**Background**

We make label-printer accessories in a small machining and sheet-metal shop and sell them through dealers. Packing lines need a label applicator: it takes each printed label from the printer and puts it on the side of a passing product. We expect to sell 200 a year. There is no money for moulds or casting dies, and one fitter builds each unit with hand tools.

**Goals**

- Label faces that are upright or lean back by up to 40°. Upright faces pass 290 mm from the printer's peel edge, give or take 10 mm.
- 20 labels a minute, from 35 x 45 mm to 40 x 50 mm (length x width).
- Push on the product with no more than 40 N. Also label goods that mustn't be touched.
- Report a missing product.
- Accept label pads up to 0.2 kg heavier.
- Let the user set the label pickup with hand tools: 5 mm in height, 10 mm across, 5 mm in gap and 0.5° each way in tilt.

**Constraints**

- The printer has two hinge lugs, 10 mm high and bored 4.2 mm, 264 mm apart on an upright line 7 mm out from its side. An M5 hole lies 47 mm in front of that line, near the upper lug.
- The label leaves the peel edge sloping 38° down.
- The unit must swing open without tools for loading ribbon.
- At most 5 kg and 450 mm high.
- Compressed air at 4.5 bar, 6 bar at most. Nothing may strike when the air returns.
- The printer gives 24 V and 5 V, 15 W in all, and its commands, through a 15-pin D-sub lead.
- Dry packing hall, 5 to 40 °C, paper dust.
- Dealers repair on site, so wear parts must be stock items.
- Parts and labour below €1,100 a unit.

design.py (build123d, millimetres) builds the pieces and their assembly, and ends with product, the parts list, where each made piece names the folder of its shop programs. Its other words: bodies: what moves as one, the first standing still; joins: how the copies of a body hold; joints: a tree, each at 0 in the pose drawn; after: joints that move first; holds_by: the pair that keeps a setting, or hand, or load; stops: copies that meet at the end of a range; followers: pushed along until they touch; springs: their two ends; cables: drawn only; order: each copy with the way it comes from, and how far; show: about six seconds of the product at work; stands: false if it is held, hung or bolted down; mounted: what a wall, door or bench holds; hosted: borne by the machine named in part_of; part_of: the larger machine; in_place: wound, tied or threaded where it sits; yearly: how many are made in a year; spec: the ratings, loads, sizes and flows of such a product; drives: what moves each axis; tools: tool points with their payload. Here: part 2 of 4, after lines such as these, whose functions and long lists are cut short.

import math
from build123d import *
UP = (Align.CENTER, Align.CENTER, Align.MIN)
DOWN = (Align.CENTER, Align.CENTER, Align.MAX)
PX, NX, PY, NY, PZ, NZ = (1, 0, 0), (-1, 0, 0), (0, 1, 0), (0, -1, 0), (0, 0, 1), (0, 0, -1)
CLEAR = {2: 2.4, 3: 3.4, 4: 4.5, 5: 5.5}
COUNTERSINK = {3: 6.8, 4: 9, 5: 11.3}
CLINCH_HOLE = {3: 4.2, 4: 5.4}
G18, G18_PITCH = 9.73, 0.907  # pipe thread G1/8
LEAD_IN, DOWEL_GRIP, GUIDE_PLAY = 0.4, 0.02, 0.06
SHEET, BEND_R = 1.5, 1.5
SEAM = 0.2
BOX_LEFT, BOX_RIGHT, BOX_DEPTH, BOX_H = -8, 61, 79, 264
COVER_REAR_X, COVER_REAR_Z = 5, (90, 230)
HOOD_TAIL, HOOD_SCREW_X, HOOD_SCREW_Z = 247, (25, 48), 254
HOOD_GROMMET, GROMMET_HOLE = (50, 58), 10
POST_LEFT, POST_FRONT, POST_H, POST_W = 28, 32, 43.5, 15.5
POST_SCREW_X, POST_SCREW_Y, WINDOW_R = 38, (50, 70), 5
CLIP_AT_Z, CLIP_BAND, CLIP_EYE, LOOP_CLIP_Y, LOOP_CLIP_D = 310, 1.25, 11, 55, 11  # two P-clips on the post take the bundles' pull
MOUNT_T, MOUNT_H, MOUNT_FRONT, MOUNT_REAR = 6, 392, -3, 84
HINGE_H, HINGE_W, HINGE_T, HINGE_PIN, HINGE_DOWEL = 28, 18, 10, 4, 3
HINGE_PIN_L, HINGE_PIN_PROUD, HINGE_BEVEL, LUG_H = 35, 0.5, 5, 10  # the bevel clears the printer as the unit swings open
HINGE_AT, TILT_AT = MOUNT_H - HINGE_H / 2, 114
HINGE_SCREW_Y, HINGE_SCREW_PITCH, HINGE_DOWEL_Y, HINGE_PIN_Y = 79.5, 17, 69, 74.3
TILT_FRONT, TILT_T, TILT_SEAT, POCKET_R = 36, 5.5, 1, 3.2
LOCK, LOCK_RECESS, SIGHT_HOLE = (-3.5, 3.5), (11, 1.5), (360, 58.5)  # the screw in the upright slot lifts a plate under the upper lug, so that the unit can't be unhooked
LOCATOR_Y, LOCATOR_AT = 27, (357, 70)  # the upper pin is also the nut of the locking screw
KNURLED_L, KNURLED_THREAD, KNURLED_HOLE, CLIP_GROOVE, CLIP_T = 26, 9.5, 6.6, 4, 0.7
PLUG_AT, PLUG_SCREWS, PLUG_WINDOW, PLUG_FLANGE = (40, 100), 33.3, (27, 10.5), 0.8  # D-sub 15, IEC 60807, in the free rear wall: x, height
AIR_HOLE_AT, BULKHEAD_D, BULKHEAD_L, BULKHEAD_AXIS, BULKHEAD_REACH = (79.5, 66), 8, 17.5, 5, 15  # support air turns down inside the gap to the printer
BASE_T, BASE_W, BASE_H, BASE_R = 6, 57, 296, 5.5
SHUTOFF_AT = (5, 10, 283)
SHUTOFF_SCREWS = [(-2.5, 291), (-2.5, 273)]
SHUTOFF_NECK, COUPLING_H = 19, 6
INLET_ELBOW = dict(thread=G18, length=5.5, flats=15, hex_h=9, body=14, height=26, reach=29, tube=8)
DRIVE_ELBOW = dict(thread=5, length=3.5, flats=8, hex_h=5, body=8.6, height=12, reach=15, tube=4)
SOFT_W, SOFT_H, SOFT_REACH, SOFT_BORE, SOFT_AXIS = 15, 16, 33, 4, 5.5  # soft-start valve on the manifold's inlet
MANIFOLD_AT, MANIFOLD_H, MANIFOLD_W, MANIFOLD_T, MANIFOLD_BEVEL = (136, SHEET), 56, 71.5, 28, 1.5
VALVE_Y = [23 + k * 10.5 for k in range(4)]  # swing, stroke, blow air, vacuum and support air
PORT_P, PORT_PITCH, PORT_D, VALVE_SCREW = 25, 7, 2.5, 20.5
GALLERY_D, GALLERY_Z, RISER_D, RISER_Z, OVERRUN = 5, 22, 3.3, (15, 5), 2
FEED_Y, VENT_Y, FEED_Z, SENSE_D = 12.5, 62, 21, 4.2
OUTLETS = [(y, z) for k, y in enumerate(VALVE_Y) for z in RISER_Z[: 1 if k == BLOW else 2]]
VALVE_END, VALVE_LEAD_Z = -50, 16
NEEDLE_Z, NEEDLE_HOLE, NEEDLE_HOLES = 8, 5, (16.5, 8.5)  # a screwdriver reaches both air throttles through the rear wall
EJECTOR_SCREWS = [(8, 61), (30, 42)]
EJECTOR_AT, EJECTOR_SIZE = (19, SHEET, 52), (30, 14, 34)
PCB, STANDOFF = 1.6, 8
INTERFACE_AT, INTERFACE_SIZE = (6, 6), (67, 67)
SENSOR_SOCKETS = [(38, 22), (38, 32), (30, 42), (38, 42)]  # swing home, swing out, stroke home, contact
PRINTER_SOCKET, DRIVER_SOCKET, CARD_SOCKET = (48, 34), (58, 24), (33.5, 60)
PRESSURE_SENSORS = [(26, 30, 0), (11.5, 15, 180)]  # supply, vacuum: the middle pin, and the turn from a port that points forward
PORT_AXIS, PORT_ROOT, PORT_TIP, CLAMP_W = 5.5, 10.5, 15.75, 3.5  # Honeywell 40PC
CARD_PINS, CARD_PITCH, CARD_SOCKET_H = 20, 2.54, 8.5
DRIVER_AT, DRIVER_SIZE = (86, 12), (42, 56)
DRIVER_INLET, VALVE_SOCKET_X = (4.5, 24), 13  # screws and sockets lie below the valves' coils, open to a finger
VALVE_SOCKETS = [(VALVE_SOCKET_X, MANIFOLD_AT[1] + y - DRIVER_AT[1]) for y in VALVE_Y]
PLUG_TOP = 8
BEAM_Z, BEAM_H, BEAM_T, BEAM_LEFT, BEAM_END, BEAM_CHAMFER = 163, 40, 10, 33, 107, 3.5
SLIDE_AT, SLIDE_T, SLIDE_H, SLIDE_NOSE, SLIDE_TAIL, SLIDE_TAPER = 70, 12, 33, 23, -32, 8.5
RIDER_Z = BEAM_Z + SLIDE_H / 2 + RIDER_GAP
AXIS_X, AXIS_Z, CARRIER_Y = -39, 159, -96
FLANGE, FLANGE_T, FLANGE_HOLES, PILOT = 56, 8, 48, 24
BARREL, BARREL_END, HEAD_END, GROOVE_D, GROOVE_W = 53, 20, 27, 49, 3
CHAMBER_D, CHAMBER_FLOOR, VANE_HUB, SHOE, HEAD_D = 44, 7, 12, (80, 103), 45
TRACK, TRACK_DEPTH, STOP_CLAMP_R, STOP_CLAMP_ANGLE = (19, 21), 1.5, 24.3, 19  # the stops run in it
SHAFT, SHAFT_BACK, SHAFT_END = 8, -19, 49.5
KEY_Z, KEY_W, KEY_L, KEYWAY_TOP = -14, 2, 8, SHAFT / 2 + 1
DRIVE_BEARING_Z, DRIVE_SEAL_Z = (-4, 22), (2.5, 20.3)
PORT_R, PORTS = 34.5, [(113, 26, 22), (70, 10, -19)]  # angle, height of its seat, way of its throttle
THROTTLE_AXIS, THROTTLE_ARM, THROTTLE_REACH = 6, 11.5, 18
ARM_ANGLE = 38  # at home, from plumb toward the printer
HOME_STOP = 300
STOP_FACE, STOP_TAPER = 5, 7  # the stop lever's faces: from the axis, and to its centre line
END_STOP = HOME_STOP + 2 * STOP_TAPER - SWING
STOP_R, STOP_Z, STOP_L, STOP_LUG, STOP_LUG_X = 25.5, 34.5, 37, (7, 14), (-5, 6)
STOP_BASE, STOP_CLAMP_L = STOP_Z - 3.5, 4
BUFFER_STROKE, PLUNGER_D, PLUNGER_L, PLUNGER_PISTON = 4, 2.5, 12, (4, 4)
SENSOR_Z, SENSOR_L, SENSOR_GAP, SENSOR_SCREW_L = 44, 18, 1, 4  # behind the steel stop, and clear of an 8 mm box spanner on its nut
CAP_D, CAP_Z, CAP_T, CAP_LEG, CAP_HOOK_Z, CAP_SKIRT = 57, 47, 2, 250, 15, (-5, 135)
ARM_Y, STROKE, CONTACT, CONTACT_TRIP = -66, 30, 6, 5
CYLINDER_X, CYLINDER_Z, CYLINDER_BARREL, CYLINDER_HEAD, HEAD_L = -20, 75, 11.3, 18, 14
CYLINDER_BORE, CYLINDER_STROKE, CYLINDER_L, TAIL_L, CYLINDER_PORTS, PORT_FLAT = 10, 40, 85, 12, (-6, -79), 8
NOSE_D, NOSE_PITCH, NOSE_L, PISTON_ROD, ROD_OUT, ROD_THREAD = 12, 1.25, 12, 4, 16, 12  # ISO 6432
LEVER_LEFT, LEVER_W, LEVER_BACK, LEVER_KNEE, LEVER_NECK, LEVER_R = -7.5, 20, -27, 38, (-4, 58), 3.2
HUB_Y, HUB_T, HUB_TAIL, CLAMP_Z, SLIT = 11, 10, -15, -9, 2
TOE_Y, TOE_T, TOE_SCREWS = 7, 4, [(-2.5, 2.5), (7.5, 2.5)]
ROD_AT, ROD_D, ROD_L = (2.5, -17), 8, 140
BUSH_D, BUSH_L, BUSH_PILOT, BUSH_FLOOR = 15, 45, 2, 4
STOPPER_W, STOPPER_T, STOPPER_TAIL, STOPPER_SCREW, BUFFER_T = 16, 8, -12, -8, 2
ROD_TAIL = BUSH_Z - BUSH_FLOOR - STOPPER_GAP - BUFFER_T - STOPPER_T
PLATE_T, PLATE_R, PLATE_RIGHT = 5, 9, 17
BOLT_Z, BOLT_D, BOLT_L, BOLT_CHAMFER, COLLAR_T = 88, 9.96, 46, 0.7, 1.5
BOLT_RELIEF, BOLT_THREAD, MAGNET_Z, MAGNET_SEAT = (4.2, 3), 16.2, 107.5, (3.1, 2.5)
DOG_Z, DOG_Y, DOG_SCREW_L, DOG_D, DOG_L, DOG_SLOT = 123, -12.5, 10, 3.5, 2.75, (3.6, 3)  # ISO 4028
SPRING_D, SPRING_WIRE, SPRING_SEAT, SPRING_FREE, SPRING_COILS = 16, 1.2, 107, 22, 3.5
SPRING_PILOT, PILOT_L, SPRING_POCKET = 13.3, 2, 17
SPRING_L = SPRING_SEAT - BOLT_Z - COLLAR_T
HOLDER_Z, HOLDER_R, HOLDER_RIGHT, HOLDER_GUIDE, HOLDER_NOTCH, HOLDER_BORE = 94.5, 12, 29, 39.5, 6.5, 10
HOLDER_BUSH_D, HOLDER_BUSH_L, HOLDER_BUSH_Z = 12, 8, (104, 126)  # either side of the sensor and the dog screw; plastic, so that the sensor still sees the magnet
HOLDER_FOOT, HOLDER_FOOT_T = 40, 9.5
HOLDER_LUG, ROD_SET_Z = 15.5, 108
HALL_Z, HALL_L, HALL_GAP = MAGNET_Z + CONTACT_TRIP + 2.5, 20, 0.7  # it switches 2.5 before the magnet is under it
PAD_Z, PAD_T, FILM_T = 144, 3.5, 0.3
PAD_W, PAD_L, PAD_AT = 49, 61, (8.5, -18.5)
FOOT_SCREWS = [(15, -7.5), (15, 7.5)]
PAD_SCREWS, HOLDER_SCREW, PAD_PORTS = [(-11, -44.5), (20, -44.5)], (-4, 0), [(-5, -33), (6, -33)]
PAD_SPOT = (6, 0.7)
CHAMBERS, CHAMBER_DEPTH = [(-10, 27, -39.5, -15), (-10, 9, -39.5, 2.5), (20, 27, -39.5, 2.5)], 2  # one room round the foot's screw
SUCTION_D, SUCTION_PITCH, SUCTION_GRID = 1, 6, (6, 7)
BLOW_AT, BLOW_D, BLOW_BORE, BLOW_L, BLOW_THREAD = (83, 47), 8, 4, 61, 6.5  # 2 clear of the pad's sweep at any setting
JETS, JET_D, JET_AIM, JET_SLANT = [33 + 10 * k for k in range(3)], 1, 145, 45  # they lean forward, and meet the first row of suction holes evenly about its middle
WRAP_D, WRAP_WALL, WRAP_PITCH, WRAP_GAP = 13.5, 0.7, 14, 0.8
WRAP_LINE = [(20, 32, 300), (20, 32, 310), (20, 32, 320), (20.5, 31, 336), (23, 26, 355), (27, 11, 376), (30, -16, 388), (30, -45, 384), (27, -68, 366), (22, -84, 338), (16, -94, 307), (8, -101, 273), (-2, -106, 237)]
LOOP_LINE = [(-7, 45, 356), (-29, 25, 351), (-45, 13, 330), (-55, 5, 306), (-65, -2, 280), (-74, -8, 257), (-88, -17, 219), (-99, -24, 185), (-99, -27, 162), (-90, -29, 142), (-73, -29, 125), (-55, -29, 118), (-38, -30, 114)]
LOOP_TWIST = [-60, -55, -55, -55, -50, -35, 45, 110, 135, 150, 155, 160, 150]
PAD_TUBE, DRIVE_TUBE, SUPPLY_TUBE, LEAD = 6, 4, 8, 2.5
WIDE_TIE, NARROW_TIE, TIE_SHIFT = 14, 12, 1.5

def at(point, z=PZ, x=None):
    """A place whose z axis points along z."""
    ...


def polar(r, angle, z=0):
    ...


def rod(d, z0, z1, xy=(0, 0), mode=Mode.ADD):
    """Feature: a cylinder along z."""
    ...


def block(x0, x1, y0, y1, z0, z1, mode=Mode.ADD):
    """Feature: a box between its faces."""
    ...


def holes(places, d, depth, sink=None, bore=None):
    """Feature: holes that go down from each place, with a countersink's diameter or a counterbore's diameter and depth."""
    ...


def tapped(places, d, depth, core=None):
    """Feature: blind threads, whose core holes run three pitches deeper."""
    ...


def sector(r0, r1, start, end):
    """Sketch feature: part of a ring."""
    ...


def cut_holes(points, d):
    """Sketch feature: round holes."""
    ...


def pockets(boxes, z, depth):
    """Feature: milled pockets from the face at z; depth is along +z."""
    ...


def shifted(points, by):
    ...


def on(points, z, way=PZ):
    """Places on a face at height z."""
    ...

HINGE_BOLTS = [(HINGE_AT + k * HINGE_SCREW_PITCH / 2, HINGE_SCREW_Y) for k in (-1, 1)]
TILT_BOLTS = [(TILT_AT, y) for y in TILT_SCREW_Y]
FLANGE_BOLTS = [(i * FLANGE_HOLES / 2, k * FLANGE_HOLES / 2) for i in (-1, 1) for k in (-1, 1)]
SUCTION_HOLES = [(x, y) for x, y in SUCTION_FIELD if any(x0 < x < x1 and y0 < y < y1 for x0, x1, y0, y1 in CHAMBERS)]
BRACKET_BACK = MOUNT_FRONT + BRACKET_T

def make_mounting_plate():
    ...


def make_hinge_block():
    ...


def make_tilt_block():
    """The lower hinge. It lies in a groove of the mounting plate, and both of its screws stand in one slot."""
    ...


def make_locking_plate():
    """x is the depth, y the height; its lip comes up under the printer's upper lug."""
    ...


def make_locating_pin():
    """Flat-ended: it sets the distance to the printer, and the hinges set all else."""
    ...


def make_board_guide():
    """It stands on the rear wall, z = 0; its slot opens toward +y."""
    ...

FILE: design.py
def make_cylinder_plate():
    with BuildPart() as plate:
        with BuildSketch() as outline:
            with Locations((CYLINDER_X, 0)):
                Circle(PLATE_R)
                Rectangle(PLATE_RIGHT - CYLINDER_X, 2 * PLATE_R, align=(Align.MIN, Align.CENTER))
            with Locations((LEVER_LEFT, LEVER_BACK)):
                Rectangle(PLATE_RIGHT - LEVER_LEFT, -LEVER_BACK, align=Align.MIN)
            fillet(outline.vertices().sort_by_distance((LEVER_LEFT, -PLATE_R))[0], LEVER_R)
        extrude(amount=PLATE_T)
        holes(on([(CYLINDER_X, 0)], 0, NZ), NOSE_D + 0.2, PLATE_T, sink=NOSE_D + 0.2 + 2 * LEAD_IN)
        holes(on([ROD_AT], 0, NZ), ROD_D + 1, PLATE_T, bore=(BUSH_D + 0.05, BUSH_PILOT))  # sits on the ball bush and keeps it in
        holes(on(TOE_SCREWS, PLATE_T), CLEAR[3], PLATE_T, sink=COUNTERSINK[3])
    return plate.part


def make_stroke_stop():
    """A slit clamp on the guide rod, which is its origin."""
    with BuildPart() as stop:
        with BuildSketch():
            Circle(STOPPER_W / 2)
            Rectangle(STOPPER_W, -STOPPER_TAIL, align=(Align.CENTER, Align.MAX))
            Rectangle(SLIT, -STOPPER_TAIL, align=(Align.CENTER, Align.MAX), mode=Mode.SUBTRACT)
        extrude(amount=STOPPER_T)
        holes([at((0, 0, STOPPER_T))], ROD_D, STOPPER_T, sink=ROD_D + 2 * LEAD_IN)
        holes([at((-STOPPER_W / 2, STOPPER_SCREW, STOPPER_T / 2), NX)], 3, STOPPER_W / 2)
        holes([at((STOPPER_W / 2, STOPPER_SCREW, STOPPER_T / 2), PX)], CLEAR[3], STOPPER_W / 2)
    return stop.part


def make_adapter_bolt():
    with BuildPart() as bolt:
        rod(SPRING_D, 0, COLLAR_T)
        rod(SPRING_PILOT, COLLAR_T, COLLAR_T + PILOT_L)
        rod(BOLT_D, COLLAR_T, BOLT_L)
        chamfer(bolt.edges().group_by(Axis.Z)[-1], BOLT_CHAMFER)
        tapped([at((0, 0, 0), NZ)], PISTON_ROD, BOLT_THREAD)
        holes([at((0, 0, 0), NZ)], *BOLT_RELIEF)
        with BuildSketch(Plane.XZ.offset(BOLT_D / 2)):  # the dog screw runs in it
            with Locations((0, DOG_Z - CONTACT / 2 - BOLT_Z)):
                SlotOverall(CONTACT + DOG_D, DOG_SLOT[0], rotation=90)
        extrude(amount=-DOG_SLOT[1], mode=Mode.SUBTRACT)
        holes([at((0, -BOLT_D / 2, MAGNET_Z - BOLT_Z), NY)], *MAGNET_SEAT)
    return bolt.part


def make_contact_spring():
    """The coil's envelope. It presses with 8 N at rest and 20 N at the end of its travel."""
    with BuildPart() as spring:
        rod(SPRING_D, 0, SPRING_L)
        rod(SPRING_D - 2 * SPRING_WIRE, 0, SPRING_L, mode=Mode.SUBTRACT)
    return spring.part


def make_pad_holder():
    """Its origin is on the adapter bolt."""
    h, guide = PAD_Z - HOLDER_Z, shifted([ROD_AT], (-CYLINDER_X, 0))
    with BuildPart() as holder:
        with BuildSketch():
            Circle(HOLDER_R)
            Rectangle(HOLDER_RIGHT, 2 * HOLDER_R, align=(Align.MIN, Align.CENTER))
            with Locations((HOLDER_LUG, LEVER_BACK)):
                Rectangle(HOLDER_RIGHT - HOLDER_LUG, -LEVER_BACK, align=Align.MIN)
        extrude(amount=HOLDER_GUIDE)
        block(HOLDER_NOTCH, HOLDER_RIGHT, -HOLDER_R, HOLDER_R, HOLDER_GUIDE, h)
        block(HOLDER_RIGHT, HOLDER_FOOT, -HOLDER_R, HOLDER_R, h - HOLDER_FOOT_T, h)
        holes([at((0, 0, 0), NZ)], HOLDER_BUSH_D, HOLDER_GUIDE, bore=(SPRING_POCKET, SPRING_SEAT - HOLDER_Z))
        holes([at((0, 0, SPRING_SEAT - HOLDER_Z), NZ), at((0, 0, HOLDER_GUIDE))], HOLDER_BUSH_D, 1, sink=HOLDER_BUSH_D + 2 * LEAD_IN)
        holes(on(guide, 0, NZ), ROD_D, ROD_TAIL + ROD_L - HOLDER_Z, sink=ROD_D + 2 * LEAD_IN)
        holes([at((guide[0][0], LEVER_BACK, ROD_SET_Z - HOLDER_Z), NY)], 4, ROD_AT[1] - LEVER_BACK)
        holes(on(shifted(FOOT_SCREWS, (-CYLINDER_X, 0)), h), CLEAR[3], HOLDER_FOOT_T)
        tapped(on(shifted([HOLDER_SCREW], (-CYLINDER_X, 0)), h), 4, 10)
        holes([at((0, -HOLDER_R, z - HOLDER_Z), NY) for z in (DOG_Z, HALL_Z)], 5, HOLDER_R)
    return holder.part


def pad_outline(t):
    """Feature: a layer of the pad."""
    with Locations(PAD_AT):
        Box(PAD_W, PAD_L, t, align=UP)


def make_pad_top_plate():
    with BuildPart() as plate:
        pad_outline(PAD_T)
        holes(on(FOOT_SCREWS + PAD_SCREWS, PAD_T), CLEAR[3], PAD_T)
        holes(on(PAD_SCREWS, 0, NZ), *PAD_SPOT)
        holes(on([HOLDER_SCREW], PAD_T), CLEAR[4], PAD_T, sink=COUNTERSINK[4])
        holes(on(PAD_PORTS, PAD_T), 5, PAD_T)
    return plate.part


def make_suction_plate():
    with BuildPart() as plate:
        pad_outline(PAD_T)
        pockets(CHAMBERS, 0, CHAMBER_DEPTH)
        holes(on(FOOT_SCREWS + PAD_SCREWS, PAD_T), 3, PAD_T)
        holes(on(SUCTION_HOLES, PAD_T), SUCTION_D, PAD_T)
    return plate.part


def make_sliding_film():
    with BuildPart() as film:
        pad_outline(FILM_T)
        holes(on(SUCTION_HOLES, FILM_T), SUCTION_D + 0.4, FILM_T)
    return film.part


# Bought

VANE_ANGLE = HOME_STOP + STOP_TAPER
KEY_ANGLE, SHAFT_FLAT = 270 + ARM_ANGLE, 3.3
LUG_TOP = 14  # height of the plugged cross drilling in the long port lug


def make_vane_housing():
    with BuildPart() as housing:
        with BuildSketch():
            RectangleRounded(FLANGE, FLANGE, 4)
        extrude(amount=FLANGE_T)
        rod(BARREL, FLANGE_T, BARREL_END)
        rod(GROOVE_D, BARREL_END, BARREL_END + GROOVE_W)
        rod(BARREL, BARREL_END + GROOVE_W, HEAD_END)
        chamfer(housing.edges().group_by(Axis.Z)[-1], 0.6)
        rod(HEAD_D, BARREL_END, HEAD_END, mode=Mode.SUBTRACT)
        rod(PILOT - 0.05, DRIVE_BEARING_Z[0], 0)
        for angle, seat, _ in PORTS:
            with BuildSketch(Plane.XY.offset(1).rotated((0, 0, angle))):
                with Locations((PORT_R - 5, 0)):
                    SlotCenterToCenter(10, 11)
            extrude(amount=min(seat, BARREL_END) - 1)
            rod(10, 1, seat, polar(PORT_R, angle)[:2])
        with BuildSketch(Plane.XY.offset(CAP_HOOK_Z)):  # the cap snaps into this groove
            sector(BARREL / 2 - 0.8, BARREL / 2 + 0.1, PORTS[0][0] + 16, 360 + PORTS[1][0] - 16)
        extrude(amount=2, mode=Mode.SUBTRACT)
        with BuildSketch(Plane.XY.offset(CHAMBER_FLOOR)):  # the chamber, less its fixed shoe
            sector(1, CHAMBER_D / 2, SHOE[1], 360 + SHOE[0])
            Circle(VANE_HUB / 2 + 0.05)
        extrude(amount=BARREL_END, mode=Mode.SUBTRACT)
        holes([at((0, 0, DRIVE_BEARING_Z[0]), NZ)], SHAFT + 0.2, 12, bore=(16, 5))
        rod(12, DRIVE_BEARING_Z[0] + 5, DRIVE_SEAL_Z[0] + 1.5, mode=Mode.SUBTRACT)
        holes(on(FLANGE_BOLTS, FLANGE_T), 4, FLANGE_T)
        for angle, seat, _ in PORTS:
            level = min(seat - 6, LUG_TOP)
            holes([at(polar(PORT_R, angle, seat))], 5, 5)
            holes([at(polar(PORT_R, angle, seat))], 2.5, seat - level + 1)
            holes([at(polar(PORT_R, angle, level), polar(1, angle), PZ)], 2.5, PORT_R - 18)
            holes([at(polar(19, angle, LUG_TOP))], 2.5, LUG_TOP - min(level, CHAMBER_FLOOR) + 1)
        holes([at(polar(PORT_R + 5.5, PORTS[0][0], LUG_TOP), polar(1, PORTS[0][0]), PZ)], 5, 3.5)
        holes([at(polar(PORT_R + 5.5, PORTS[0][0], LUG_TOP), polar(1, PORTS[0][0]), PZ)], 2.5, 6)
    return housing.part


def make_vane_head():
    with BuildPart() as head:
        rod(HEAD_D, BARREL_END, HEAD_END)
        rod(2 * TRACK[1], HEAD_END - TRACK_DEPTH, HEAD_END, mode=Mode.SUBTRACT)
        rod(2 * TRACK[0], HEAD_END - TRACK_DEPTH, HEAD_END)
        holes([at((0, 0, HEAD_END))], SHAFT + 0.2, HEAD_END, bore=(16, HEAD_END - DRIVE_BEARING_Z[1]))
        rod(12, DRIVE_SEAL_Z[1], DRIVE_BEARING_Z[1], mode=Mode.SUBTRACT)
    return head.part


def vane_blade(mode=Mode.ADD):
    with Locations(Rot(0, 0, VANE_ANGLE)):
        block(0, CHAMBER_D / 2 - 1.2, -2.5, 2.5, CHAMBER_FLOOR + 1, BARREL_END - 1, mode)
    rod(VANE_HUB, CHAMBER_FLOOR + 0.05, BARREL_END - 0.05, mode=mode)


def make_vane_shaft():
    with BuildPart() as shaft:
        rod(SHAFT, SHAFT_BACK, SHAFT_END)
        chamfer(shaft.edges().filter_by(GeomType.CIRCLE), 0.5)
        vane_blade()
        block(SHAFT_FLAT, SHAFT, -SHAFT, SHAFT, HEAD_END + 0.5, SHAFT_END, Mode.SUBTRACT)  # drives the stop lever
        with BuildSketch(Plane(polar(SHAFT / 2 - 1.2, KEY_ANGLE, KEY_Z), x_dir=PZ, z_dir=polar(1, KEY_ANGLE))):
            SlotOverall(KEY_L, KEY_W)
        extrude(amount=2, mode=Mode.SUBTRACT)
        with BuildSketch(Plane.XY.offset(SHAFT_END)):  # turns the drive by hand
            RegularPolygon(2, 6, major_radius=False)
        extrude(amount=-4, mode=Mode.SUBTRACT)
    return shaft.part


def make_vane_seal():
    with BuildPart() as seal:
        with Locations(Rot(0, 0, VANE_ANGLE)):
            block(VANE_HUB / 2 - 1, CHAMBER_D / 2 - 0.05, -1, 1, CHAMBER_FLOOR + 0.05, BARREL_END - 0.05)
        vane_blade(Mode.SUBTRACT)
    return seal.part


def make_ring(bore, outside, width):
    with BuildPart() as ring:
        rod(outside, 0, width)
        rod(bore, 0, width, mode=Mode.SUBTRACT)
    return ring.part


def make_stop_lever():
    with BuildPart() as lever:
        rod(14, HEAD_END + 0.5, CAP_Z - 1)
        with BuildSketch(Plane.XY.offset(STOP_Z - 2.5).rotated((0, 0, VANE_ANGLE))):
            root, tip = (Vector(r, STOP_FACE).rotate(Axis.Z, -STOP_TAPER) for r in (0, STOP_R + 2))
            Polygon((root.X, -root.Y), (tip.X, -tip.Y), (tip.X, tip.Y), (root.X, root.Y), align=None)
        extrude(amount=CAP_Z - 1 - STOP_Z + 2.5)
        with BuildSketch():
            Circle(SHAFT / 2)
            with Locations((SHAFT_FLAT, 0)):
                Rectangle(SHAFT, SHAFT, align=(Align.MIN, Align.CENTER), mode=Mode.SUBTRACT)
        extrude(amount=CAP_Z, mode=Mode.SUBTRACT)
    return lever.part


def sensor_screw(side):
    """It is reached from outside the cap, so the sensor can follow each setting of its stop."""
    return at((STOP_R + STOP_LUG_X[1], side * sum(STOP_LUG) / 2, SENSOR_Z), PX)


def stop_holder(side):
    """It hooks behind the head's rim. The lever's face stops square to its screw, whose shank lies toward side * y."""
    span = sorted((side * 26, -side * 29))
    with BuildPart() as holder:
        for r, z0, z1 in ((GROOVE_D / 2 + 0.1, BARREL_END + SEAM, BARREL_END + GROOVE_W), (BARREL / 2 + 0.05, BARREL_END + GROOVE_W, HEAD_END + 0.1), (TRACK[0] + 0.05, HEAD_END + 0.1, STOP_BASE)):
            with BuildSketch(Plane.XY.offset(z0)):
                sector(r, BARREL / 2 + 3.2, *span)
            extrude(amount=z1 - z0)
        with BuildSketch(Plane.XY.offset(HEAD_END + 0.1)):
            sector(TRACK[0] + 0.05, TRACK[1] - 0.05, *span)
        extrude(amount=-TRACK_DEPTH)
        block(STOP_R + STOP_LUG_X[0], STOP_R + STOP_LUG_X[1], side * STOP_LUG[0], side * STOP_LUG[1], HEAD_END + 0.1, CAP_Z - SEAM)
        holes([at((STOP_R, side * STOP_LUG[1], STOP_Z), (0, side, 0))], 6, STOP_LUG[1] - STOP_LUG[0])
        holes([at((STOP_R, side * STOP_LUG[1], SENSOR_Z), (0, side, 0))], 4.04, STOP_LUG[1] - STOP_LUG[0])
        holes([sensor_screw(side)], 3, STOP_LUG_X[1])
        holes([at(polar(STOP_CLAMP_R, -side * STOP_CLAMP_ANGLE, STOP_BASE))], 4, STOP_BASE - HEAD_END)
    return holder.part


def make_home_stop_holder():
    return stop_holder(1)


def make_end_stop_holder():
    return stop_holder(-1)


def make_stop_screw():
    """The shock absorber's threaded body; its face at z = 0 is the fixed stop."""
    piston_d, piston_l = PLUNGER_PISTON
    with BuildPart() as screw:
        rod(6, 0, STOP_L)
        chamfer(screw.edges().filter_by(GeomType.CIRCLE), 0.5)
        rod(PLUNGER_D + 0.05, 0, PLUNGER_L, mode=Mode.SUBTRACT)
        rod(piston_d + 0.05, PLUNGER_L - piston_l - BUFFER_STROKE, PLUNGER_L, mode=Mode.SUBTRACT)
        with BuildSketch(Plane.XY.offset(STOP_L)):
            RegularPolygon(1.5, 6, major_radius=False)
        extrude(amount=-3, mode=Mode.SUBTRACT)
    return screw.part


def make_stop_buffer():
    """The shock absorber's plunger; a spring inside the unit pushes it out again."""
    piston_d, piston_l = PLUNGER_PISTON
    with BuildPart() as plunger:
        rod(PLUNGER_D, 0, PLUNGER_L)
        chamfer(plunger.edges().group_by(Axis.Z)[0], 0.3)
        rod(piston_d, PLUNGER_L - piston_l, PLUNGER_L)
    return plunger.part


def make_disc(d, h):
    with BuildPart() as disc:
        rod(d, 0, h)
        chamfer(disc.edges().filter_by(GeomType.CIRCLE), 0.2)
    return disc.part


def make_drive_cap():
    r, top = CAP_D / 2, CAP_Z + CAP_T
    with BuildPart() as cap:
        rod(CAP_D, CAP_Z, top)
        with BuildSketch(Plane.XY.offset(33)):  # skirt, scored so that it can be broken out for the stops
            sector(r - 1.5, r, *CAP_SKIRT)
            with PolarLocations(r, 9, 10, 130):
                Circle(0.6, mode=Mode.SUBTRACT)
        extrude(amount=CAP_Z - 33)
        with Locations(Rot(0, 0, CAP_LEG)):  # raised rib and its leg
            block(0, r + 3.3, -6, 6, CAP_Z, top + 1.5)
            block(r + 1.5, r + 3.3, -6, 6, CAP_HOOK_Z + 0.1, CAP_Z)
        rod(14, CAP_Z, top + 1.5)
        for angle, outer in ((CAP_LEG, r + 2.5), (40, r)):
            with BuildSketch(Plane.XY.offset(CAP_HOOK_Z + 0.1)):  # barbs
                sector(BARREL / 2 - 0.6, outer, angle - 9, angle + 9)
            extrude(amount=1.85)
        with BuildSketch(Plane.XY.offset(CAP_HOOK_Z + 1)):  # second leg
            sector(r - 1.5, r, 31, 49)
        extrude(amount=20)
        rod(11, CAP_Z, top + 1.5, mode=Mode.SUBTRACT)
    return cap.part


# Bought: cylinder, guide and sensors


def make_cylinder_body():
    """The shoulder behind its nose lies on z = 0; the ports face -y."""
    tail = TAIL_L - CYLINDER_L
    with BuildPart() as body:
        rod(CYLINDER_HEAD, -HEAD_L, 0)
        rod(CYLINDER_HEAD, -CYLINDER_L, tail)
        chamfer(body.edges().filter_by(GeomType.CIRCLE), 0.6)
        block(-9, 9, -10, -PORT_FLAT, -CYLINDER_L, 0, Mode.SUBTRACT)
        rod(CYLINDER_BARREL, tail, -HEAD_L)
        rod(NOSE_D, 0, NOSE_L)
        chamfer(body.edges().group_by(Axis.Z)[-1], 0.8)
        rod(CYLINDER_BORE, tail, -HEAD_L, mode=Mode.SUBTRACT)
        rod(PISTON_ROD + 0.1, -HEAD_L, NOSE_L, mode=Mode.SUBTRACT)
        holes([at((0, CYLINDER_HEAD / 2, 3.5 - HEAD_L), PY)], 1.6, 1.5)  # spanner hole
        for z, way in zip(CYLINDER_PORTS, (PZ, NZ)):
            holes([at((0, -PORT_FLAT, z), NY)], 5, 3.8)
            holes([at((0, -PORT_FLAT, z), NY)], 2, 5.4)
            holes([at((0, -3.4, z), way)], 1.2, 9)
    return body.part


PISTON_SEALS = (TAIL_L - CYLINDER_L + 2, -HEAD_L - CYLINDER_STROKE - 4)


def make_cylinder_rod():
    low = TAIL_L - CYLINDER_L
    with BuildPart() as piston:
        rod(CYLINDER_BORE - 0.1, low, -HEAD_L - CYLINDER_STROKE)
        for z in PISTON_SEALS:
            rod(CYLINDER_BORE, z, z + 2, mode=Mode.SUBTRACT)
            rod(CYLINDER_BORE - 3, z, z + 2)
        rod(PISTON_ROD, low, ROD_OUT + ROD_THREAD)
        chamfer(piston.edges().group_by(Axis.Z)[-1], 0.4)
    return piston.part


def make_guide_rod():
    with BuildPart() as shaft:
        rod(ROD_D - 0.01, 0, ROD_L)
        chamfer(shaft.edges().filter_by(GeomType.CIRCLE), 0.5)
        tapped([at((0, 0, 0), NZ)], 4, 9)
    return shaft.part


def make_ball_bush():
    with BuildPart() as bush:
        rod(BUSH_D, 0, BUSH_L)
        chamfer(bush.edges().filter_by(GeomType.CIRCLE), 0.4)
        for z in (5, BUSH_L - 6.1):  # ring grooves
            rod(BUSH_D, z, z + 1.1, mode=Mode.SUBTRACT)
            rod(BUSH_D - 0.7, z, z + 1.1)
        rod(ROD_D + 0.02, 0, BUSH_L, mode=Mode.SUBTRACT)
    return bush.part


def make_barrel_sensor():
    r = CYLINDER_BARREL / 2
    with BuildPart() as sensor:
        with BuildSketch(Plane.XY.offset(6)):  # clip, open toward +x
            sector(r, r + 1.2, 65, 295)
        extrude(amount=8)
        block(-r - 6.5, -r - 0.3, -2.5, 2.5, 0, 22)
    return sensor.part


# Bought: valves and fittings


def hexagon(flats, z0, z1, mode=Mode.ADD):
    """Feature: a hexagon along z."""
    with BuildSketch(Plane.XY.offset(z0)) as outline:
        RegularPolygon(flats / 2, 6, major_radius=False)
    extrude(outline.sketch, amount=z1 - z0, mode=mode)


def make_shutoff_body():
    with BuildPart() as body:
        block(-13, 9, -SHUTOFF_AT[1], 9, -16, 14)
        fillet(body.edges().filter_by(Axis.Y), 2.5)
        rod(14.5, 14, SHUTOFF_NECK)
        holes([at((0, 0, SHUTOFF_NECK))], 5, 40, bore=(G18, 7))
        holes([at((0, 0, -16), NZ)], 8.2, 9)
        holes([at((-13, 0, 0), NX)], 9.1, 19)
        holes([at((x - SHUTOFF_AT[0], -SHUTOFF_AT[1], z - SHUTOFF_AT[2]), NY) for x, z in SHUTOFF_SCREWS], 3, 8)
    return body.part


def make_shutoff_knob():
    with BuildPart() as knob:
        with Locations(at((-13.1, 0, 0), NX)):
            Cylinder(9, 6, align=UP)
        block(-31, -19, -3, 3, -8.5, 8.5)
        fillet(knob.edges().group_by(Axis.X)[0], 1.5)
        with Locations(at((-13.1, 0, 0), PX)):
            Cylinder(4.5, 19, align=UP)
        rod(5, -5, 5, mode=Mode.SUBTRACT)
    return knob.part


def make_coupling():
    with BuildPart() as coupling:
        rod(16, 0, COUPLING_H)
        chamfer(coupling.edges().filter_by(GeomType.CIRCLE), 0.8)
        rod(G18, -6, 0)
        holes([at((0, 0, COUPLING_H))], 5, 12, bore=(G18, 5.6))
    return coupling.part


def make_elbow_stud(thread, length, flats, hex_h, tube, **_):
    with BuildPart() as stud:
        hexagon(flats, 0, hex_h)
        rod(thread, -length, 0)
        rod(tube * 0.6 + 2, 0, hex_h + 3)
        rod(tube * 0.6, -length, hex_h + 3, mode=Mode.SUBTRACT)
    return stud.part


def make_elbow_body(hex_h, body, height, reach, tube, **_):
    """The tube goes in from +x."""
    with BuildPart() as elbow:
        with Locations((0, 0, height)):
            Sphere(body * 0.44)
        rod(body * 0.86, hex_h + 0.1, height)
        rod(body, hex_h + 0.1, height - body / 2)
        with Locations(at((0, 0, height), PX)):
            Cylinder(body * 0.43, reach - 2, align=UP)
        with Locations(at((body * 0.7, 0, height), PX)):
            Cylinder(body / 2, reach - 2 - body * 0.7, align=UP)
        holes([at((0, 0, hex_h), NZ)], tube * 0.6, height - hex_h, bore=(tube * 0.6 + 2.1, 3.1))
        holes([at((reach - 2, 0, height), PX)], tube * 0.6, reach - 2, bore=(tube + 0.2, reach - 6))
        holes([at((reach - 2, 0, height), PX)], tube + 2, 4)
    return elbow.part


def make_collar(tube):
    """Release collar; its face lies on z = 0."""
    with BuildPart() as collar:
        rod(tube + 1.95, -6, 0)
        rod(tube + 3.6, -1.2, 0)
        rod(tube + 0.2, -6, 0, mode=Mode.SUBTRACT)
    return collar.part


def make_fitting(tube, thread, body, h, needle=False):
    """Round push-in fitting; with needle, a throttle whose slotted screw faces +x."""
    with BuildPart() as fitting:
        rod(body, 0, h - 2)
        chamfer(fitting.edges().filter_by(GeomType.CIRCLE), 0.4)
        rod(tube + 2, h - 2, h)
        rod(body - 0.6, h - 1, h)
        if needle:
            with Locations(at((0, 0, NEEDLE_Z), PX)):
                Cylinder(3, 10, align=UP)
            block(9, 10, -3, 3, NEEDLE_Z - 0.4, NEEDLE_Z + 0.4, Mode.SUBTRACT)
        rod(thread, -3.5 if thread == 5 else -5.5, 0)
        holes([at((0, 0, h))], thread / 2, h + 6, bore=(tube + 0.2, 11))
    return fitting.part


def make_banjo_screw():
    with BuildPart() as screw:
        rod(5, -3.5, 2 * THROTTLE_AXIS - 2)
        hexagon(9, 2 * THROTTLE_AXIS - 2, 2 * THROTTLE_AXIS)
        rod(6, 2 * THROTTLE_AXIS, 2 * THROTTLE_AXIS + 1)
        block(-3, 3, -0.4, 0.4, 2 * THROTTLE_AXIS + 0.2, 2 * THROTTLE_AXIS + 1, Mode.SUBTRACT)  # the needle's slot
        rod(2.4, -3.5, THROTTLE_AXIS + 1, mode=Mode.SUBTRACT)
        holes([at((2.5, 0, THROTTLE_AXIS), PX)], 2, 2.5)
    return screw.part


def make_banjo(reach, socket, depth):
    """The ring of a one-way throttle, with a thread or a push-in socket toward +x."""
    with BuildPart() as banjo:
        rod(9, 0, 2 * THROTTLE_AXIS - 2)
        with Locations(at((0, 0, THROTTLE_AXIS), PX)):
            Cylinder(3.8, reach, align=UP)
        rod(5.05, 0, 2 * THROTTLE_AXIS, mode=Mode.SUBTRACT)
        holes([at((reach, 0, THROTTLE_AXIS), PX)], 2.4, reach, bore=(socket, depth))
        if socket < 5:
            holes([at((reach, 0, THROTTLE_AXIS), PX)], 6, 4)
    return banjo.part


def make_soft_start_valve():
    """It swivels on its hollow screw at the origin; the inlet lies toward +y."""
    with BuildPart() as valve:
        with BuildSketch():
            with Locations((0, SOFT_REACH / 2)):
                SlotCenterToCenter(SOFT_REACH, SOFT_W, rotation=90)
        extrude(amount=SOFT_H)
        rod(G18 + 0.05, 0, SOFT_H, mode=Mode.SUBTRACT)
        holes([at((0, SOFT_REACH, SOFT_AXIS), PY)], SOFT_BORE, SOFT_REACH)
        holes([at((0, SOFT_REACH, SOFT_H))], 5, SOFT_H - SOFT_AXIS + SOFT_BORE / 2 + 0.5, bore=(G18, 6.5))
    return valve.part


def make_soft_start_screw():
    with BuildPart() as screw:
        rod(G18, -5.5, SOFT_H)
        hexagon(13, SOFT_H, SOFT_H + 4)
        rod(6, SOFT_H + 4, SOFT_H + 6)
        block(-3, 3, -0.4, 0.4, SOFT_H + 5, SOFT_H + 6, Mode.SUBTRACT)  # the needle that sets the time of filling
        rod(5, -5.5, SOFT_AXIS + SOFT_BORE / 2 + 0.5, mode=Mode.SUBTRACT)
        holes([at((0, G18 / 2, SOFT_AXIS), PY)], SOFT_BORE, G18 / 2)
    return screw.part


def make_wall_elbow():
    """Bulkhead elbow: its shoulder lies on z = 0, and the outer tube goes in from +x."""
    mouth = at((BULKHEAD_REACH, 0, BULKHEAD_AXIS), PX)
    with BuildPart() as elbow:
        Box(11, 11, 2 * BULKHEAD_AXIS, align=UP)
        fillet(elbow.edges().filter_by(Axis.Z), 1.5)
        rod(BULKHEAD_D, -BULKHEAD_L, 0)
        with Locations(mouth):
            Cylinder(4.3, BULKHEAD_REACH, align=DOWN)
        holes([mouth], 2.5, BULKHEAD_REACH + 1.5, bore=(DRIVE_TUBE + 0.2, 11))
        holes([at((0, 0, -BULKHEAD_L), NZ)], 2.4, BULKHEAD_L + BULKHEAD_AXIS, bore=(DRIVE_TUBE + 0.2, 11))
    return elbow.part


def make_hose_clamp():
    """Ear clamp, as crimped on a 4 mm tube."""
    with BuildPart() as clamp:
        rod(DRIVE_TUBE + 1, 0, CLAMP_W)
        block(-1.2, 1.2, DRIVE_TUBE / 2, DRIVE_TUBE / 2 + 2.5, 0, CLAMP_W)
        rod(DRIVE_TUBE, 0, CLAMP_W, mode=Mode.SUBTRACT)
    return clamp.part


def make_port_plug():
    with BuildPart() as plug:
        rod(5, -3, 0)
        hexagon(9, 0, 3.5)
        hexagon(3, 1, 3.5, Mode.SUBTRACT)
    return plug.part


def make_valve():
    """Its origin is the supply port on its seat; the coils overhang the manifold."""
    with BuildPart() as valve:
        block(VALVE_END, 24, -5, 5, 0, 26)
        block(-24.6, -24, -5, 5, 24, 26, Mode.SUBTRACT)
        holes(on([(side * VALVE_SCREW, 0) for side in (-1, 1)], 26), CLEAR[2], 26, bore=(5, 10))
        holes(on([(k * PORT_PITCH, 0) for k in range(-2, 3)], 0, NZ), PORT_D, 7)
        for x in (-32, -42):  # manual overrides
            holes([at((x, 0, 26))], 6.5, 1)
            rod(4.5, 25, 26.5, (x, 0))
    return valve.part


def make_silencer():
    with BuildPart() as silencer:
        hexagon(12, 0, 4)
        rod(10, 4, 18)
        fillet(silencer.edges().group_by(Axis.Z)[-1], 2)
        rod(G18, -4, 0)
        rod(6, -4, 15, mode=Mode.SUBTRACT)
    return silencer.part


EJECTOR_AIR, EJECTOR_VACUUM, EJECTOR_SENSE, EJECTOR_SOCKET = 4, -8, (1, -6), 8


def make_ejector():
    """It lies on the wall y = 0. The nozzle blows down into the silencer and draws on the two other ports."""
    w, t, h = EJECTOR_SIZE
    with BuildPart() as ejector:
        block(-w / 2, w / 2, 0, t, -h / 2, h / 2)
        fillet(ejector.edges().filter_by(Axis.Y), 2)
        for x, tube in ((EJECTOR_AIR, 4), (EJECTOR_VACUUM, 6)):
            rod(tube + 4.5, h / 2, h / 2 + EJECTOR_SOCKET, (x, t / 2 + 1))
            holes([at((x, t / 2 + 1, h / 2 + EJECTOR_SOCKET))], 2.5, 14, bore=(tube + 0.2, 10))
        holes([at((EJECTOR_AIR, t / 2 + 1, -h / 2), NZ)], 0.7, h, bore=(3, h - 12))
        holes([at((EJECTOR_AIR, t / 2 + 1, -h / 2), NZ)], G18, 5)
        holes([at((EJECTOR_VACUUM, t / 2 + 1, h / 2))], 2, h / 2 - EJECTOR_SENSE[1] + OVERRUN)
        holes([at((EJECTOR_AIR, t / 2 + 1, 3), PX)], 2, EJECTOR_AIR - EJECTOR_VACUUM)
        with Locations(at((EJECTOR_SENSE[0], t, EJECTOR_SENSE[1]), PY)):
            Cylinder(4.2, EJECTOR_SOCKET, align=UP)
        holes([at((EJECTOR_SENSE[0], t + EJECTOR_SOCKET, EJECTOR_SENSE[1]), PY)], 4.2, 10)
        sense = Vector(EJECTOR_SENSE[0], t - 2, EJECTOR_SENSE[1])
        branch = sense - Vector(EJECTOR_VACUUM, t / 2 + 1, EJECTOR_SENSE[1])
        holes([at(sense, tuple(branch.normalized()), PZ)], 1.5, branch.length)  # from the sensor's port to the vacuum way
        holes([at((x - EJECTOR_AT[0], 0, z - EJECTOR_AT[2]), NY) for x, z in EJECTOR_SCREWS], 3, 7.5)
    return ejector.part


def make_spiral_wrap():
    """A flat band wound round the bundle's centre line."""
    line = Edge.make_spline([Vector(p) - Vector(WRAP_LINE[0]) for p in WRAP_LINE])
    width = WRAP_PITCH - WRAP_GAP
    steps = round((line.length - width) / WRAP_PITCH * 12)

    def edge(r, ahead):
        points = []
        for k in range(steps + 1):
            s = (k * (line.length - width) / steps + ahead) / line.length
            frame = Plane(line @ s, x_dir=(line % s).cross(Vector(PX).cross(line % s)), z_dir=line % s)
            points.append(frame.from_local_coords(polar(r, k * 30)))
        return Edge.make_spline(points, parameters=list(range(steps + 1)))

    outer, inner = WRAP_D / 2, WRAP_D / 2 - WRAP_WALL
    edges = [edge(inner, 0), edge(inner, width), edge(outer, width), edge(outer, 0)]
    sides = [Face.make_surface_from_curves(a, b) for a, b in zip(edges, edges[1:] + edges[:1])]
    ends = [Face.make_surface_from_curves(Edge.make_line(edges[0] @ k, edges[1] @ k), Edge.make_line(edges[3] @ k, edges[2] @ k)) for k in (0, 1)]
    with BuildPart() as wrap:
        add(Solid(Shell(sides + ends)).fix())
    return wrap.part


def make_p_clip(d):
    """Its origin is on the bundle; its eye lies on the hose post."""
    x = d / 2 + CLIP_BAND
    with BuildPart() as clip:
        rod(2 * x, -4, 4)
        block(x - 2 * CLIP_BAND, x, 0, CLIP_EYE + 4, -4, 4)
        rod(d, -4, 4, mode=Mode.SUBTRACT)
        holes([at((x, CLIP_EYE, 0), PX)], 3.2, 2 * CLIP_BAND)
    return clip.part


def make_edge_strip(x0, x1, y0, y1):
    """A U-section laid round a window in sheet whose upper face is z = 0."""
    with BuildPart() as strip:
        for grow, z0, z1, mode in ((0.8, -SHEET - 1.2, 1.2, Mode.ADD), (1, -SHEET, 0, Mode.SUBTRACT), (0, -SHEET, 0, Mode.ADD), (-0.6, -SHEET - 1.2, 1.2, Mode.SUBTRACT)):
            with BuildSketch(Plane.XY.offset(z0)):
                with Locations(((x0 + x1) / 2, (y0 + y1) / 2)):
                    RectangleRounded(x1 - x0 + 2 * grow, y1 - y0 + 2 * grow, WINDOW_R + grow)
            extrude(amount=z1 - z0, mode=mode)
    return strip.part


def make_cable_tie(bundle):
    with BuildPart() as tie:
        rod(bundle + 2, -1.25, 1.25)
        block(bundle / 2, bundle / 2 + 4.6, -2.5, 2.5, -2.3, 2.3)
        rod(bundle, -3, 3, mode=Mode.SUBTRACT)
    return tie.part


def make_marker(d):
    with BuildPart() as marker:
        rod(d + 2, -2, 2)
        chamfer(marker.edges().filter_by(GeomType.CIRCLE), 0.3)
        rod(d + 0.05, -2, 2, mode=Mode.SUBTRACT)
    return marker.part

def make_grommet(panel):
    with BuildPart() as grommet:
        rod(14, 0, 2)
        rod(GROMMET_HOLE, -panel, 0)
        with Locations((0, 0, -panel)):  # the lip that is pushed through
            Cone(GROMMET_HOLE / 2 - 0.5, GROMMET_HOLE / 2 + 0.8, 2, align=DOWN)
        rod(7, -panel - 2, 2, mode=Mode.SUBTRACT)
    return grommet.part


def make_bumper():
    with BuildPart() as bumper:
        block(-9, 9, -2.5, 2.5, 0, 2)
        fillet(bumper.edges().group_by(Axis.Z)[-1], 0.8)
    return bumper.part


# Bought: plugs and sockets


def make_printer_plug():
    with BuildPart() as plug:
        with BuildSketch():
            RectangleRounded(12.5, 39.2, 1.5)
            cut_holes([(0, k * PLUG_SCREWS / 2) for k in (-1, 1)], 3.2)
        extrude(amount=PLUG_FLANGE)
        for inset, z, mode in ((0, PLUG_FLANGE, Mode.ADD), (0.5, 1.2, Mode.SUBTRACT)):
            with BuildSketch(Plane.XY.offset(z)) as shell:
                Trapezoid(26.4 - 2 * inset, 9.2 - 2 * inset, 80, rotation=90)
                fillet(shell.vertices(), 2)
            extrude(amount=6, mode=mode)
        for k in range(15):
            rod(1, 1, 6, (1.42 if k % 2 == 0 else -1.42, (k - 7) * 1.37))
        with BuildSketch():
            RectangleRounded(9.5, 26, 2.5)
        extrude(amount=-4.5)
    return plug.part


def make_screw_lock():
    """It holds the plug in the wall, and takes the 4-40 UNC screw of the lead's hood."""
    with BuildPart() as lock:
        hexagon(4.75, 0, 5)
        shank(3, 6)
        holes([at((0, 0, 5))], 2.85, 4.5)
    return lock.part


def make_socket(ways):
    """Shrouded wire-to-board socket, 2 mm pitch along y, with a key slot."""
    half = ways + 0.95
    with BuildPart() as socket:
        block(-2.25, 2.25, -half, half, 0, 6)
        block(-1.75, 1.75, 0.5 - half, half - 0.5, 1.5, 6, Mode.SUBTRACT)
        block(1.75, 2.25, -1, 1, 1.5, 6, Mode.SUBTRACT)
    return socket.part


def make_plug(ways):
    half = ways + 0.45
    with BuildPart() as plug:
        block(-1.77, 1.77, -half, half, 1.5, PLUG_TOP)
        block(1.75, 2.25, -0.9, 0.9, 1.5, PLUG_TOP)
        block(-2.25, 2.25, -half - 0.5, half + 0.5, PLUG_TOP - 1.2, PLUG_TOP)
    return plug.part


def card_pins():
    return GridLocations(CARD_PITCH, 0, CARD_PINS, 1)


def make_card_socket():
    with BuildPart() as socket:
        Box(CARD_PINS * CARD_PITCH, 2.5, CARD_SOCKET_H, align=UP)
        with Locations((0, 0, CARD_SOCKET_H)), card_pins():
            Box(0.7, 0.6, 6.5, align=DOWN, mode=Mode.SUBTRACT)
    return socket.part


def make_card_header():
    """Angled pin header; its pins point to -z, and its board lies toward +y."""
    with BuildPart() as header:
        Box(CARD_PINS * CARD_PITCH, CARD_PITCH, 2.5, align=UP)
        with Locations((0, 0, -6)), card_pins():
            Box(0.64, 0.64, 10.4, align=UP)
        with Locations((0, CARD_PITCH / 4, 4.08)), card_pins():
            Box(0.64, CARD_PITCH / 2, 0.64)
    return header.part


def make_pressure_sensor():
    """Its origin is its middle pin; the barbed port points to -y."""
    with BuildPart() as sensor:
        block(-7.5, 7.5, -5.75, 3.25, 0, 2 * PORT_AXIS)
        with BuildSketch(Plane.XY.offset(PORT_AXIS)):
            Polygon((0.6, -5), (0.6, -PORT_TIP), (1.3, -PORT_TIP), (1.7, 1.3 - PORT_TIP), (1.4, 1.3 - PORT_TIP), (1.4, -PORT_ROOT), (2, -PORT_ROOT), (3, -5), align=None)
        revolve(axis=Axis((0, 0, PORT_AXIS), PY))
    return sensor.part


# Standard parts

CAP_HEAD = {3: (5.5, 2.5), 4: (7, 3), 5: (8.5, 4)}
BUTTON_HEAD = {3: (5.7, 1.65, 2), 4: (7.6, 2.2, 2.5)}


def shank(d, length):
    """Feature: a screw's shank with its chamfered end."""
    rod(d, d * 0.12 - length, 0)
    with Locations((0, 0, -length)):
        Cone(d * 0.38, d / 2, d * 0.12, align=UP)


def make_cap_screw(d, length):
    head, key = CAP_HEAD[d]
    with BuildPart() as screw:
        rod(head, 0, d)
        chamfer(screw.edges().group_by(Axis.Z)[-1], d * 0.08)
        shank(d, length)
        hexagon(key, d * 0.45, d, Mode.SUBTRACT)
    return screw.part


def make_button_screw(d, length):
    head, h, key = BUTTON_HEAD[d]
    with BuildPart() as screw:
        rod(head, 0, h)
        fillet(screw.edges().group_by(Axis.Z)[-1], h * 0.85)
        shank(d, length)
        hexagon(key, h * 0.4, h, Mode.SUBTRACT)
    return screw.part


def make_countersunk_screw(d, length):
    with BuildPart() as screw:
        Cone(d / 2, d * 1.12, d * 0.62, align=DOWN)
        shank(d, length)
        hexagon(d / 2 + 0.5, -d * 0.44, 0, Mode.SUBTRACT)
    return screw.part


def make_set_screw(d, length):
    with BuildPart() as screw:
        shank(d, length)
        hexagon(d / 2, -min(d / 2, length / 2), 0, Mode.SUBTRACT)
    return screw.part


def make_dog_screw():
    with BuildPart() as screw:
        rod(5, DOG_L - DOG_SCREW_L, 0)
        rod(DOG_D, -DOG_SCREW_L, 0)
        hexagon(2.5, -3, 0, Mode.SUBTRACT)
    return screw.part


def make_pan_screw(d, length):
    with BuildPart() as screw:
        rod(2 * d, 0, 0.8 * d)
        fillet(screw.edges().group_by(Axis.Z)[-1], 0.4 * d)
        shank(d, length)
        with BuildSketch(Plane.XY.offset(0.8 * d)):
            Rectangle(d, d / 4)
            Rectangle(d / 4, d)
        extrude(amount=-d / 2, mode=Mode.SUBTRACT)
    return screw.part


def make_nut(d, flats, h, insert=0):
    with BuildPart() as nut:
        rod(flats * 1.16, 0, h)
        chamfer(nut.edges().filter_by(GeomType.CIRCLE), flats * 0.07)
        hexagon(flats, 0, h, Mode.INTERSECT)
        if insert:
            rod(flats * 0.9, h, h + insert)
        rod(d, 0, h + insert, mode=Mode.SUBTRACT)
    return nut.part


def make_clinch_nut(d):
    outside, h = {3: (6.3, 1.5), 4: (7.9, 2)}[d]
    with BuildPart() as nut:
        rod(outside, 0, h)
        rod(CLINCH_HOLE[d], -0.9, 0)
        rod(d, -0.9, h, mode=Mode.SUBTRACT)
    return nut.part


def make_e_clip():
    with BuildPart() as clip:
        rod(9, 0, CLIP_T)
        rod(CLIP_GROOVE, 0, CLIP_T, mode=Mode.SUBTRACT)
        block(0, 5, -1.7, 1.7, 0, CLIP_T, Mode.SUBTRACT)
    return clip.part


def make_key():
    with BuildPart() as key:
        with BuildSketch():
            SlotOverall(KEY_L, KEY_W)
        extrude(amount=1.98)
    return key.part


# Where the groups stand

FRONT = at((0, 0, 0), NY, PX)
WALL = at((BOX_RIGHT, 0, 0), NX, PZ)
MANIFOLD = WALL * Pos(*MANIFOLD_AT, SHEET)
INTERFACE = WALL * Pos(*INTERFACE_AT, STANDOFF)
DRIVER = WALL * Pos(*DRIVER_AT, STANDOFF)
SHUTOFF = Pos(SHUTOFF_AT)
INLET = SHUTOFF * Pos(0, 0, SHUTOFF_NECK + COUPLING_H) * Rot(0, 0, 90)
EJECTOR = Pos(EJECTOR_AT)
BLOW_TUBE = at((BLOW_AT[0], BRACKET_BACK, BLOW_AT[1]), NY, PX) * Rot(0, 0, JET_AIM)
FOOT = at((0, -BASE_T, BEAM_Z), NY, PX)
SLIDE = at((BEAM_LEFT, -SLIDE_AT, BEAM_Z), NX, NY)
RIDER = SLIDE * Pos(0, RIDER_Z - BEAM_Z, 0)
DRIVE = at((AXIS_X, CARRIER_Y, AXIS_Z), NY, PX)
STOPS = [(DRIVE * Rot(0, 0, HOME_STOP), 1), (DRIVE * Rot(0, 0, END_STOP), -1)]
THROTTLES = [DRIVE * Pos(polar(PORT_R, angle, seat)) * Rot(0, 0, way) for angle, seat, way in PORTS]
ELBOWS = [throttle * at((THROTTLE_ARM, 0, THROTTLE_AXIS), PX, PY) for throttle in THROTTLES]
ARM = at((AXIS_X, ARM_Y, AXIS_Z), (math.sin(math.radians(ARM_ANGLE)), 0, -math.cos(math.radians(ARM_ANGLE))), (math.cos(math.radians(ARM_ANGLE)), 0, math.sin(math.radians(ARM_ANGLE))))
CYLINDER = ARM * Pos(CYLINDER_X, 0, CYLINDER_Z)
CYLINDER_THROTTLES = [CYLINDER * at((0, -PORT_FLAT, z), NY, NZ) for z in CYLINDER_PORTS]
HOME_SENSOR = CYLINDER * Pos(0, 0, TAIL_L + 1 - CYLINDER_L)
ROD = ARM * Pos(*ROD_AT, ROD_TAIL)
HOLDER = ARM * Pos(CYLINDER_X, 0, HOLDER_Z)
CONTACT_SENSOR = ARM * at((CYLINDER_X, -HOLDER_BORE / 2 - HALL_GAP, HALL_Z), NY)
PAD = ARM * Pos(0, 0, PAD_Z)
SMALL_SOCKETS = [INTERFACE * Pos(x, y, PCB) for x, y in SENSOR_SOCKETS] + [DRIVER * Pos(x, y, PCB) for x, y in VALVE_SOCKETS]
WIDE_SOCKETS = [INTERFACE * Pos(*PRINTER_SOCKET, PCB), INTERFACE * Pos(*DRIVER_SOCKET, PCB), DRIVER * Pos(*DRIVER_INLET, PCB)]
OUTLET_PLACES = [MANIFOLD * at((MANIFOLD_H, y, z), PX) for y, z in OUTLETS]
REAR_BOLTS = [(COVER_REAR_X, z) for z in COVER_REAR_Z] + [(x, HOOD_SCREW_Z) for x in HOOD_SCREW_X]
SOFT_START = MANIFOLD * at((MANIFOLD_H, FEED_Y, FEED_Z), PX)
SUPPLY_FITTING = SOFT_START * Pos(0, SOFT_REACH, SOFT_H)
PRINTER_PLUG = at((PLUG_AT[0], BOX_DEPTH - SHEET, PLUG_AT[1]), PY)
WALL_ELBOW = WALL * at((*AIR_HOLE_AT, -MOUNT_T), NZ, NX)
BOARD_SENSORS = [INTERFACE * Pos(x, y, PCB) * Rot(0, 0, turn) for x, y, turn in PRESSURE_SENSORS]
SENSOR_PORTS = [place * at((0, -PORT_ROOT, PORT_AXIS), NY) for place in BOARD_SENSORS]
VALVE_ENDS = [MANIFOLD * at((PORT_P + VALVE_END, y, MANIFOLD_T + VALVE_LEAD_Z), NX) for y in VALVE_Y]
STOP_SCREWS = [stop * at((STOP_R, side * STOP_FACE, STOP_Z), (0, side, 0)) for stop, side in STOPS]
SENSE_FITTING = MANIFOLD * at((0, FEED_Y, FEED_Z), NX)
INLET_MOUTH = INLET * at((INLET_ELBOW["reach"], 0, INLET_ELBOW["height"]), PX)
ELBOW_MOUTHS = [place * at((DRIVE_ELBOW["reach"], 0, DRIVE_ELBOW["height"]), PX) for place in ELBOWS]
THROTTLE_MOUTHS = [place * at((THROTTLE_REACH, 0, THROTTLE_AXIS), PX) for place in CYLINDER_THROTTLES]
SWING_SENSORS = [stop * at((STOP_R, side * (STOP_FACE + SENSOR_GAP), SENSOR_Z), (0, side, 0)) for stop, side in STOPS]
PAD_FITTINGS = [PAD * place for place in on(PAD_PORTS, 0, NZ)]


def frames(line, side):
    """Places along a bundle's centre line: z along it, x square to side."""
    points = [Vector(p) for p in line]
    ways = [((points[min(k + 1, len(line) - 1)] - p).normalized() + (p - points[max(k - 1, 0)]).normalized()) if 0 < k < len(line) - 1 else (points[1] - p if k == 0 else p - points[-2]) for k, p in enumerate(points)]
    return [Location(Plane(p, x_dir=Vector(side).cross(way), z_dir=way)) for p, way in zip(points, ways)]


WRAP = frames(WRAP_LINE, PX)
LOOP = [place * Rot(0, 0, twist) for place, twist in zip(frames(LOOP_LINE, PY), LOOP_TWIST)]
LOOP_CLIP = Pos(POST_LEFT - CLIP_BAND - LOOP_CLIP_D / 2, LOOP_CLIP_Y, CLIP_AT_Z)
TUBE_MARKERS = [at((-35, -125.5, 224), (-0.6, -0.35, -0.7)), ARM * at((CYLINDER_X + 1, -16, -39))]
LEAD_MARKERS = [DRIVE * at((35.5, 0, 42.5), PY), SWING_SENSORS[1] * Pos(0, 0, SENSOR_L + 11), HOME_SENSOR * Pos(-10.7, 0, -26)]

if __name__ == "__main__":
    locating_pin, board_guide, valve, silencer = make_locating_pin(), make_board_guide(), make_valve(), make_silencer()
    fitting_4, fitting_6, inline_throttle = make_fitting(4, 5, 8, 14), make_fitting(6, 5, 10, 16), make_fitting(4, 5, 8, 24, needle=True)
    collar_4, banjo_screw = make_collar(4), make_banjo_screw()
    drive_banjo, cylinder_banjo = make_banjo(THROTTLE_ARM, 5, 4.5), make_banjo(THROTTLE_REACH - 2, 4.2, 11)
    elbow_stud, elbow_body = make_elbow_stud(**DRIVE_ELBOW), make_elbow_body(**DRIVE_ELBOW)
    socket_3, plug_3, socket_9, plug_9, pressure_sensor = make_socket(3), make_plug(3), make_socket(9), make_plug(9), make_pressure_sensor()
    outer_ring, inner_ring, shaft_seal, piston_seal = make_ring(10.7, 16, 5), make_ring(SHAFT, 10.6, 5), make_ring(SHAFT, 12, 1.5), make_ring(CYLINDER_BORE - 3, CYLINDER_BORE + 0.5, 2)
    stop_screw, stop_buffer, stop_nut, swing_sensor = make_stop_screw(), make_stop_buffer(), make_nut(6, 8, 3), make_disc(4, SENSOR_L)
    clinch_3, clinch_4, standoff, washer_5 = make_clinch_nut(3), make_clinch_nut(4), make_ring(3, CLINCH_HOLE[3], STANDOFF), make_ring(5.3, 10, 1)
    hinge_pin, hinge_dowel, lock_nut_3, thin_nut_5 = make_disc(HINGE_PIN, HINGE_PIN_L), make_disc(HINGE_DOWEL, 12), make_nut(3, 5.5, 2.4, insert=1.6), make_nut(5, 8, 2.5)
    cap_3x6, cap_3x16, cap_4x6, cap_4x8, cap_4x10, cap_4x16 = (make_cap_screw(*size) for size in ((3, 6), (3, 16), (4, 6), (4, 8), (4, 10), (4, 16)))
    cap_5x12, cap_5x16, cap_5x20 = (make_cap_screw(5, length) for length in (12, 16, 20))
    cap_4x12, washer_4, nut_3, screw_lock, hose_clamp = make_cap_screw(4, 12), make_ring(4.3, 9, 0.8), make_nut(3, 5.5, 2.4), make_screw_lock(), make_hose_clamp()
    button_3x6, button_3x8, button_4x8 = (make_button_screw(*size) for size in ((3, 6), (3, 8), (4, 8)))
    sunk_3x12, sunk_3x14, sunk_4x10, sunk_4x16 = (make_countersunk_screw(*size) for size in ((3, 12), (3, 14), (4, 10), (4, 16)))
    gallery_plug, stop_clamp, sensor_clamp, valve_screw = make_set_screw(6, 6), make_set_screw(4, STOP_CLAMP_L), make_set_screw(3, SENSOR_SCREW_L), make_pan_screw(2, 20)
    wide_tie, narrow_tie, tube_marker, lead_marker = make_cable_tie(WIDE_TIE), make_cable_tie(NARROW_TIE), make_marker(DRIVE_TUBE), make_marker(LEAD)
    holder_bush = make_ring(HOLDER_BORE, HOLDER_BUSH_D, HOLDER_BUSH_L)

    assembly = Compound(children=[
        WALL * make_mounting_plate(),  # Mounting plate-1
        WALL * Pos(HINGE_AT, MOUNT_REAR, -MOUNT_T) * make_hinge_block(),  # Hinge block-1
        WALL * Pos(TILT_AT, MOUNT_REAR, -MOUNT_T) * make_tilt_block(),  # Tilt block-1
        *[WALL * place * washer_4 for place in on(TILT_BOLTS, -MOUNT_T - TILT_T, NZ)],  # Tilt washer
        *[WALL * place * cap_4x12 for place in on(TILT_BOLTS, -MOUNT_T - TILT_T - 0.8, NZ)],  # Tilt screw
        *[WALL * at((x + HINGE_H / 2 + HINGE_PIN_PROUD, HINGE_PIN_Y, -MOUNT_T - HINGE_T / 2), NX) * hinge_pin for x in (HINGE_AT, TILT_AT)],  # Hinge pin
        WALL * Pos(HINGE_AT, HINGE_DOWEL_Y, 1 - MOUNT_T - HINGE_T) * hinge_dowel,  # Hinge dowel-1
        *[WALL * place * sunk_3x12 for place in on(HINGE_BOLTS, 0)],  # Hinge screw
        *[WALL * at((x, LOCATOR_Y, -MOUNT_T), NZ) * locating_pin for x in LOCATOR_AT],  # Locating pin
        at((BOX_RIGHT + MOUNT_T - SHEET, 0, 0), PX) * make_locking_plate(),  # Locking plate-1
        WALL * Pos(LOCATOR_AT[0], LOCATOR_Y, -LOCK_RECESS[1]) * washer_5,  # Locking washer-1
        WALL * Pos(LOCATOR_AT[0], LOCATOR_Y, 1 - LOCK_RECESS[1]) * cap_5x12,  # Locking screw-1
        WALL * Pos(LOCATOR_AT[1], LOCATOR_Y, 0) * make_countersunk_screw(5, 12),  # Locating pin screw-1
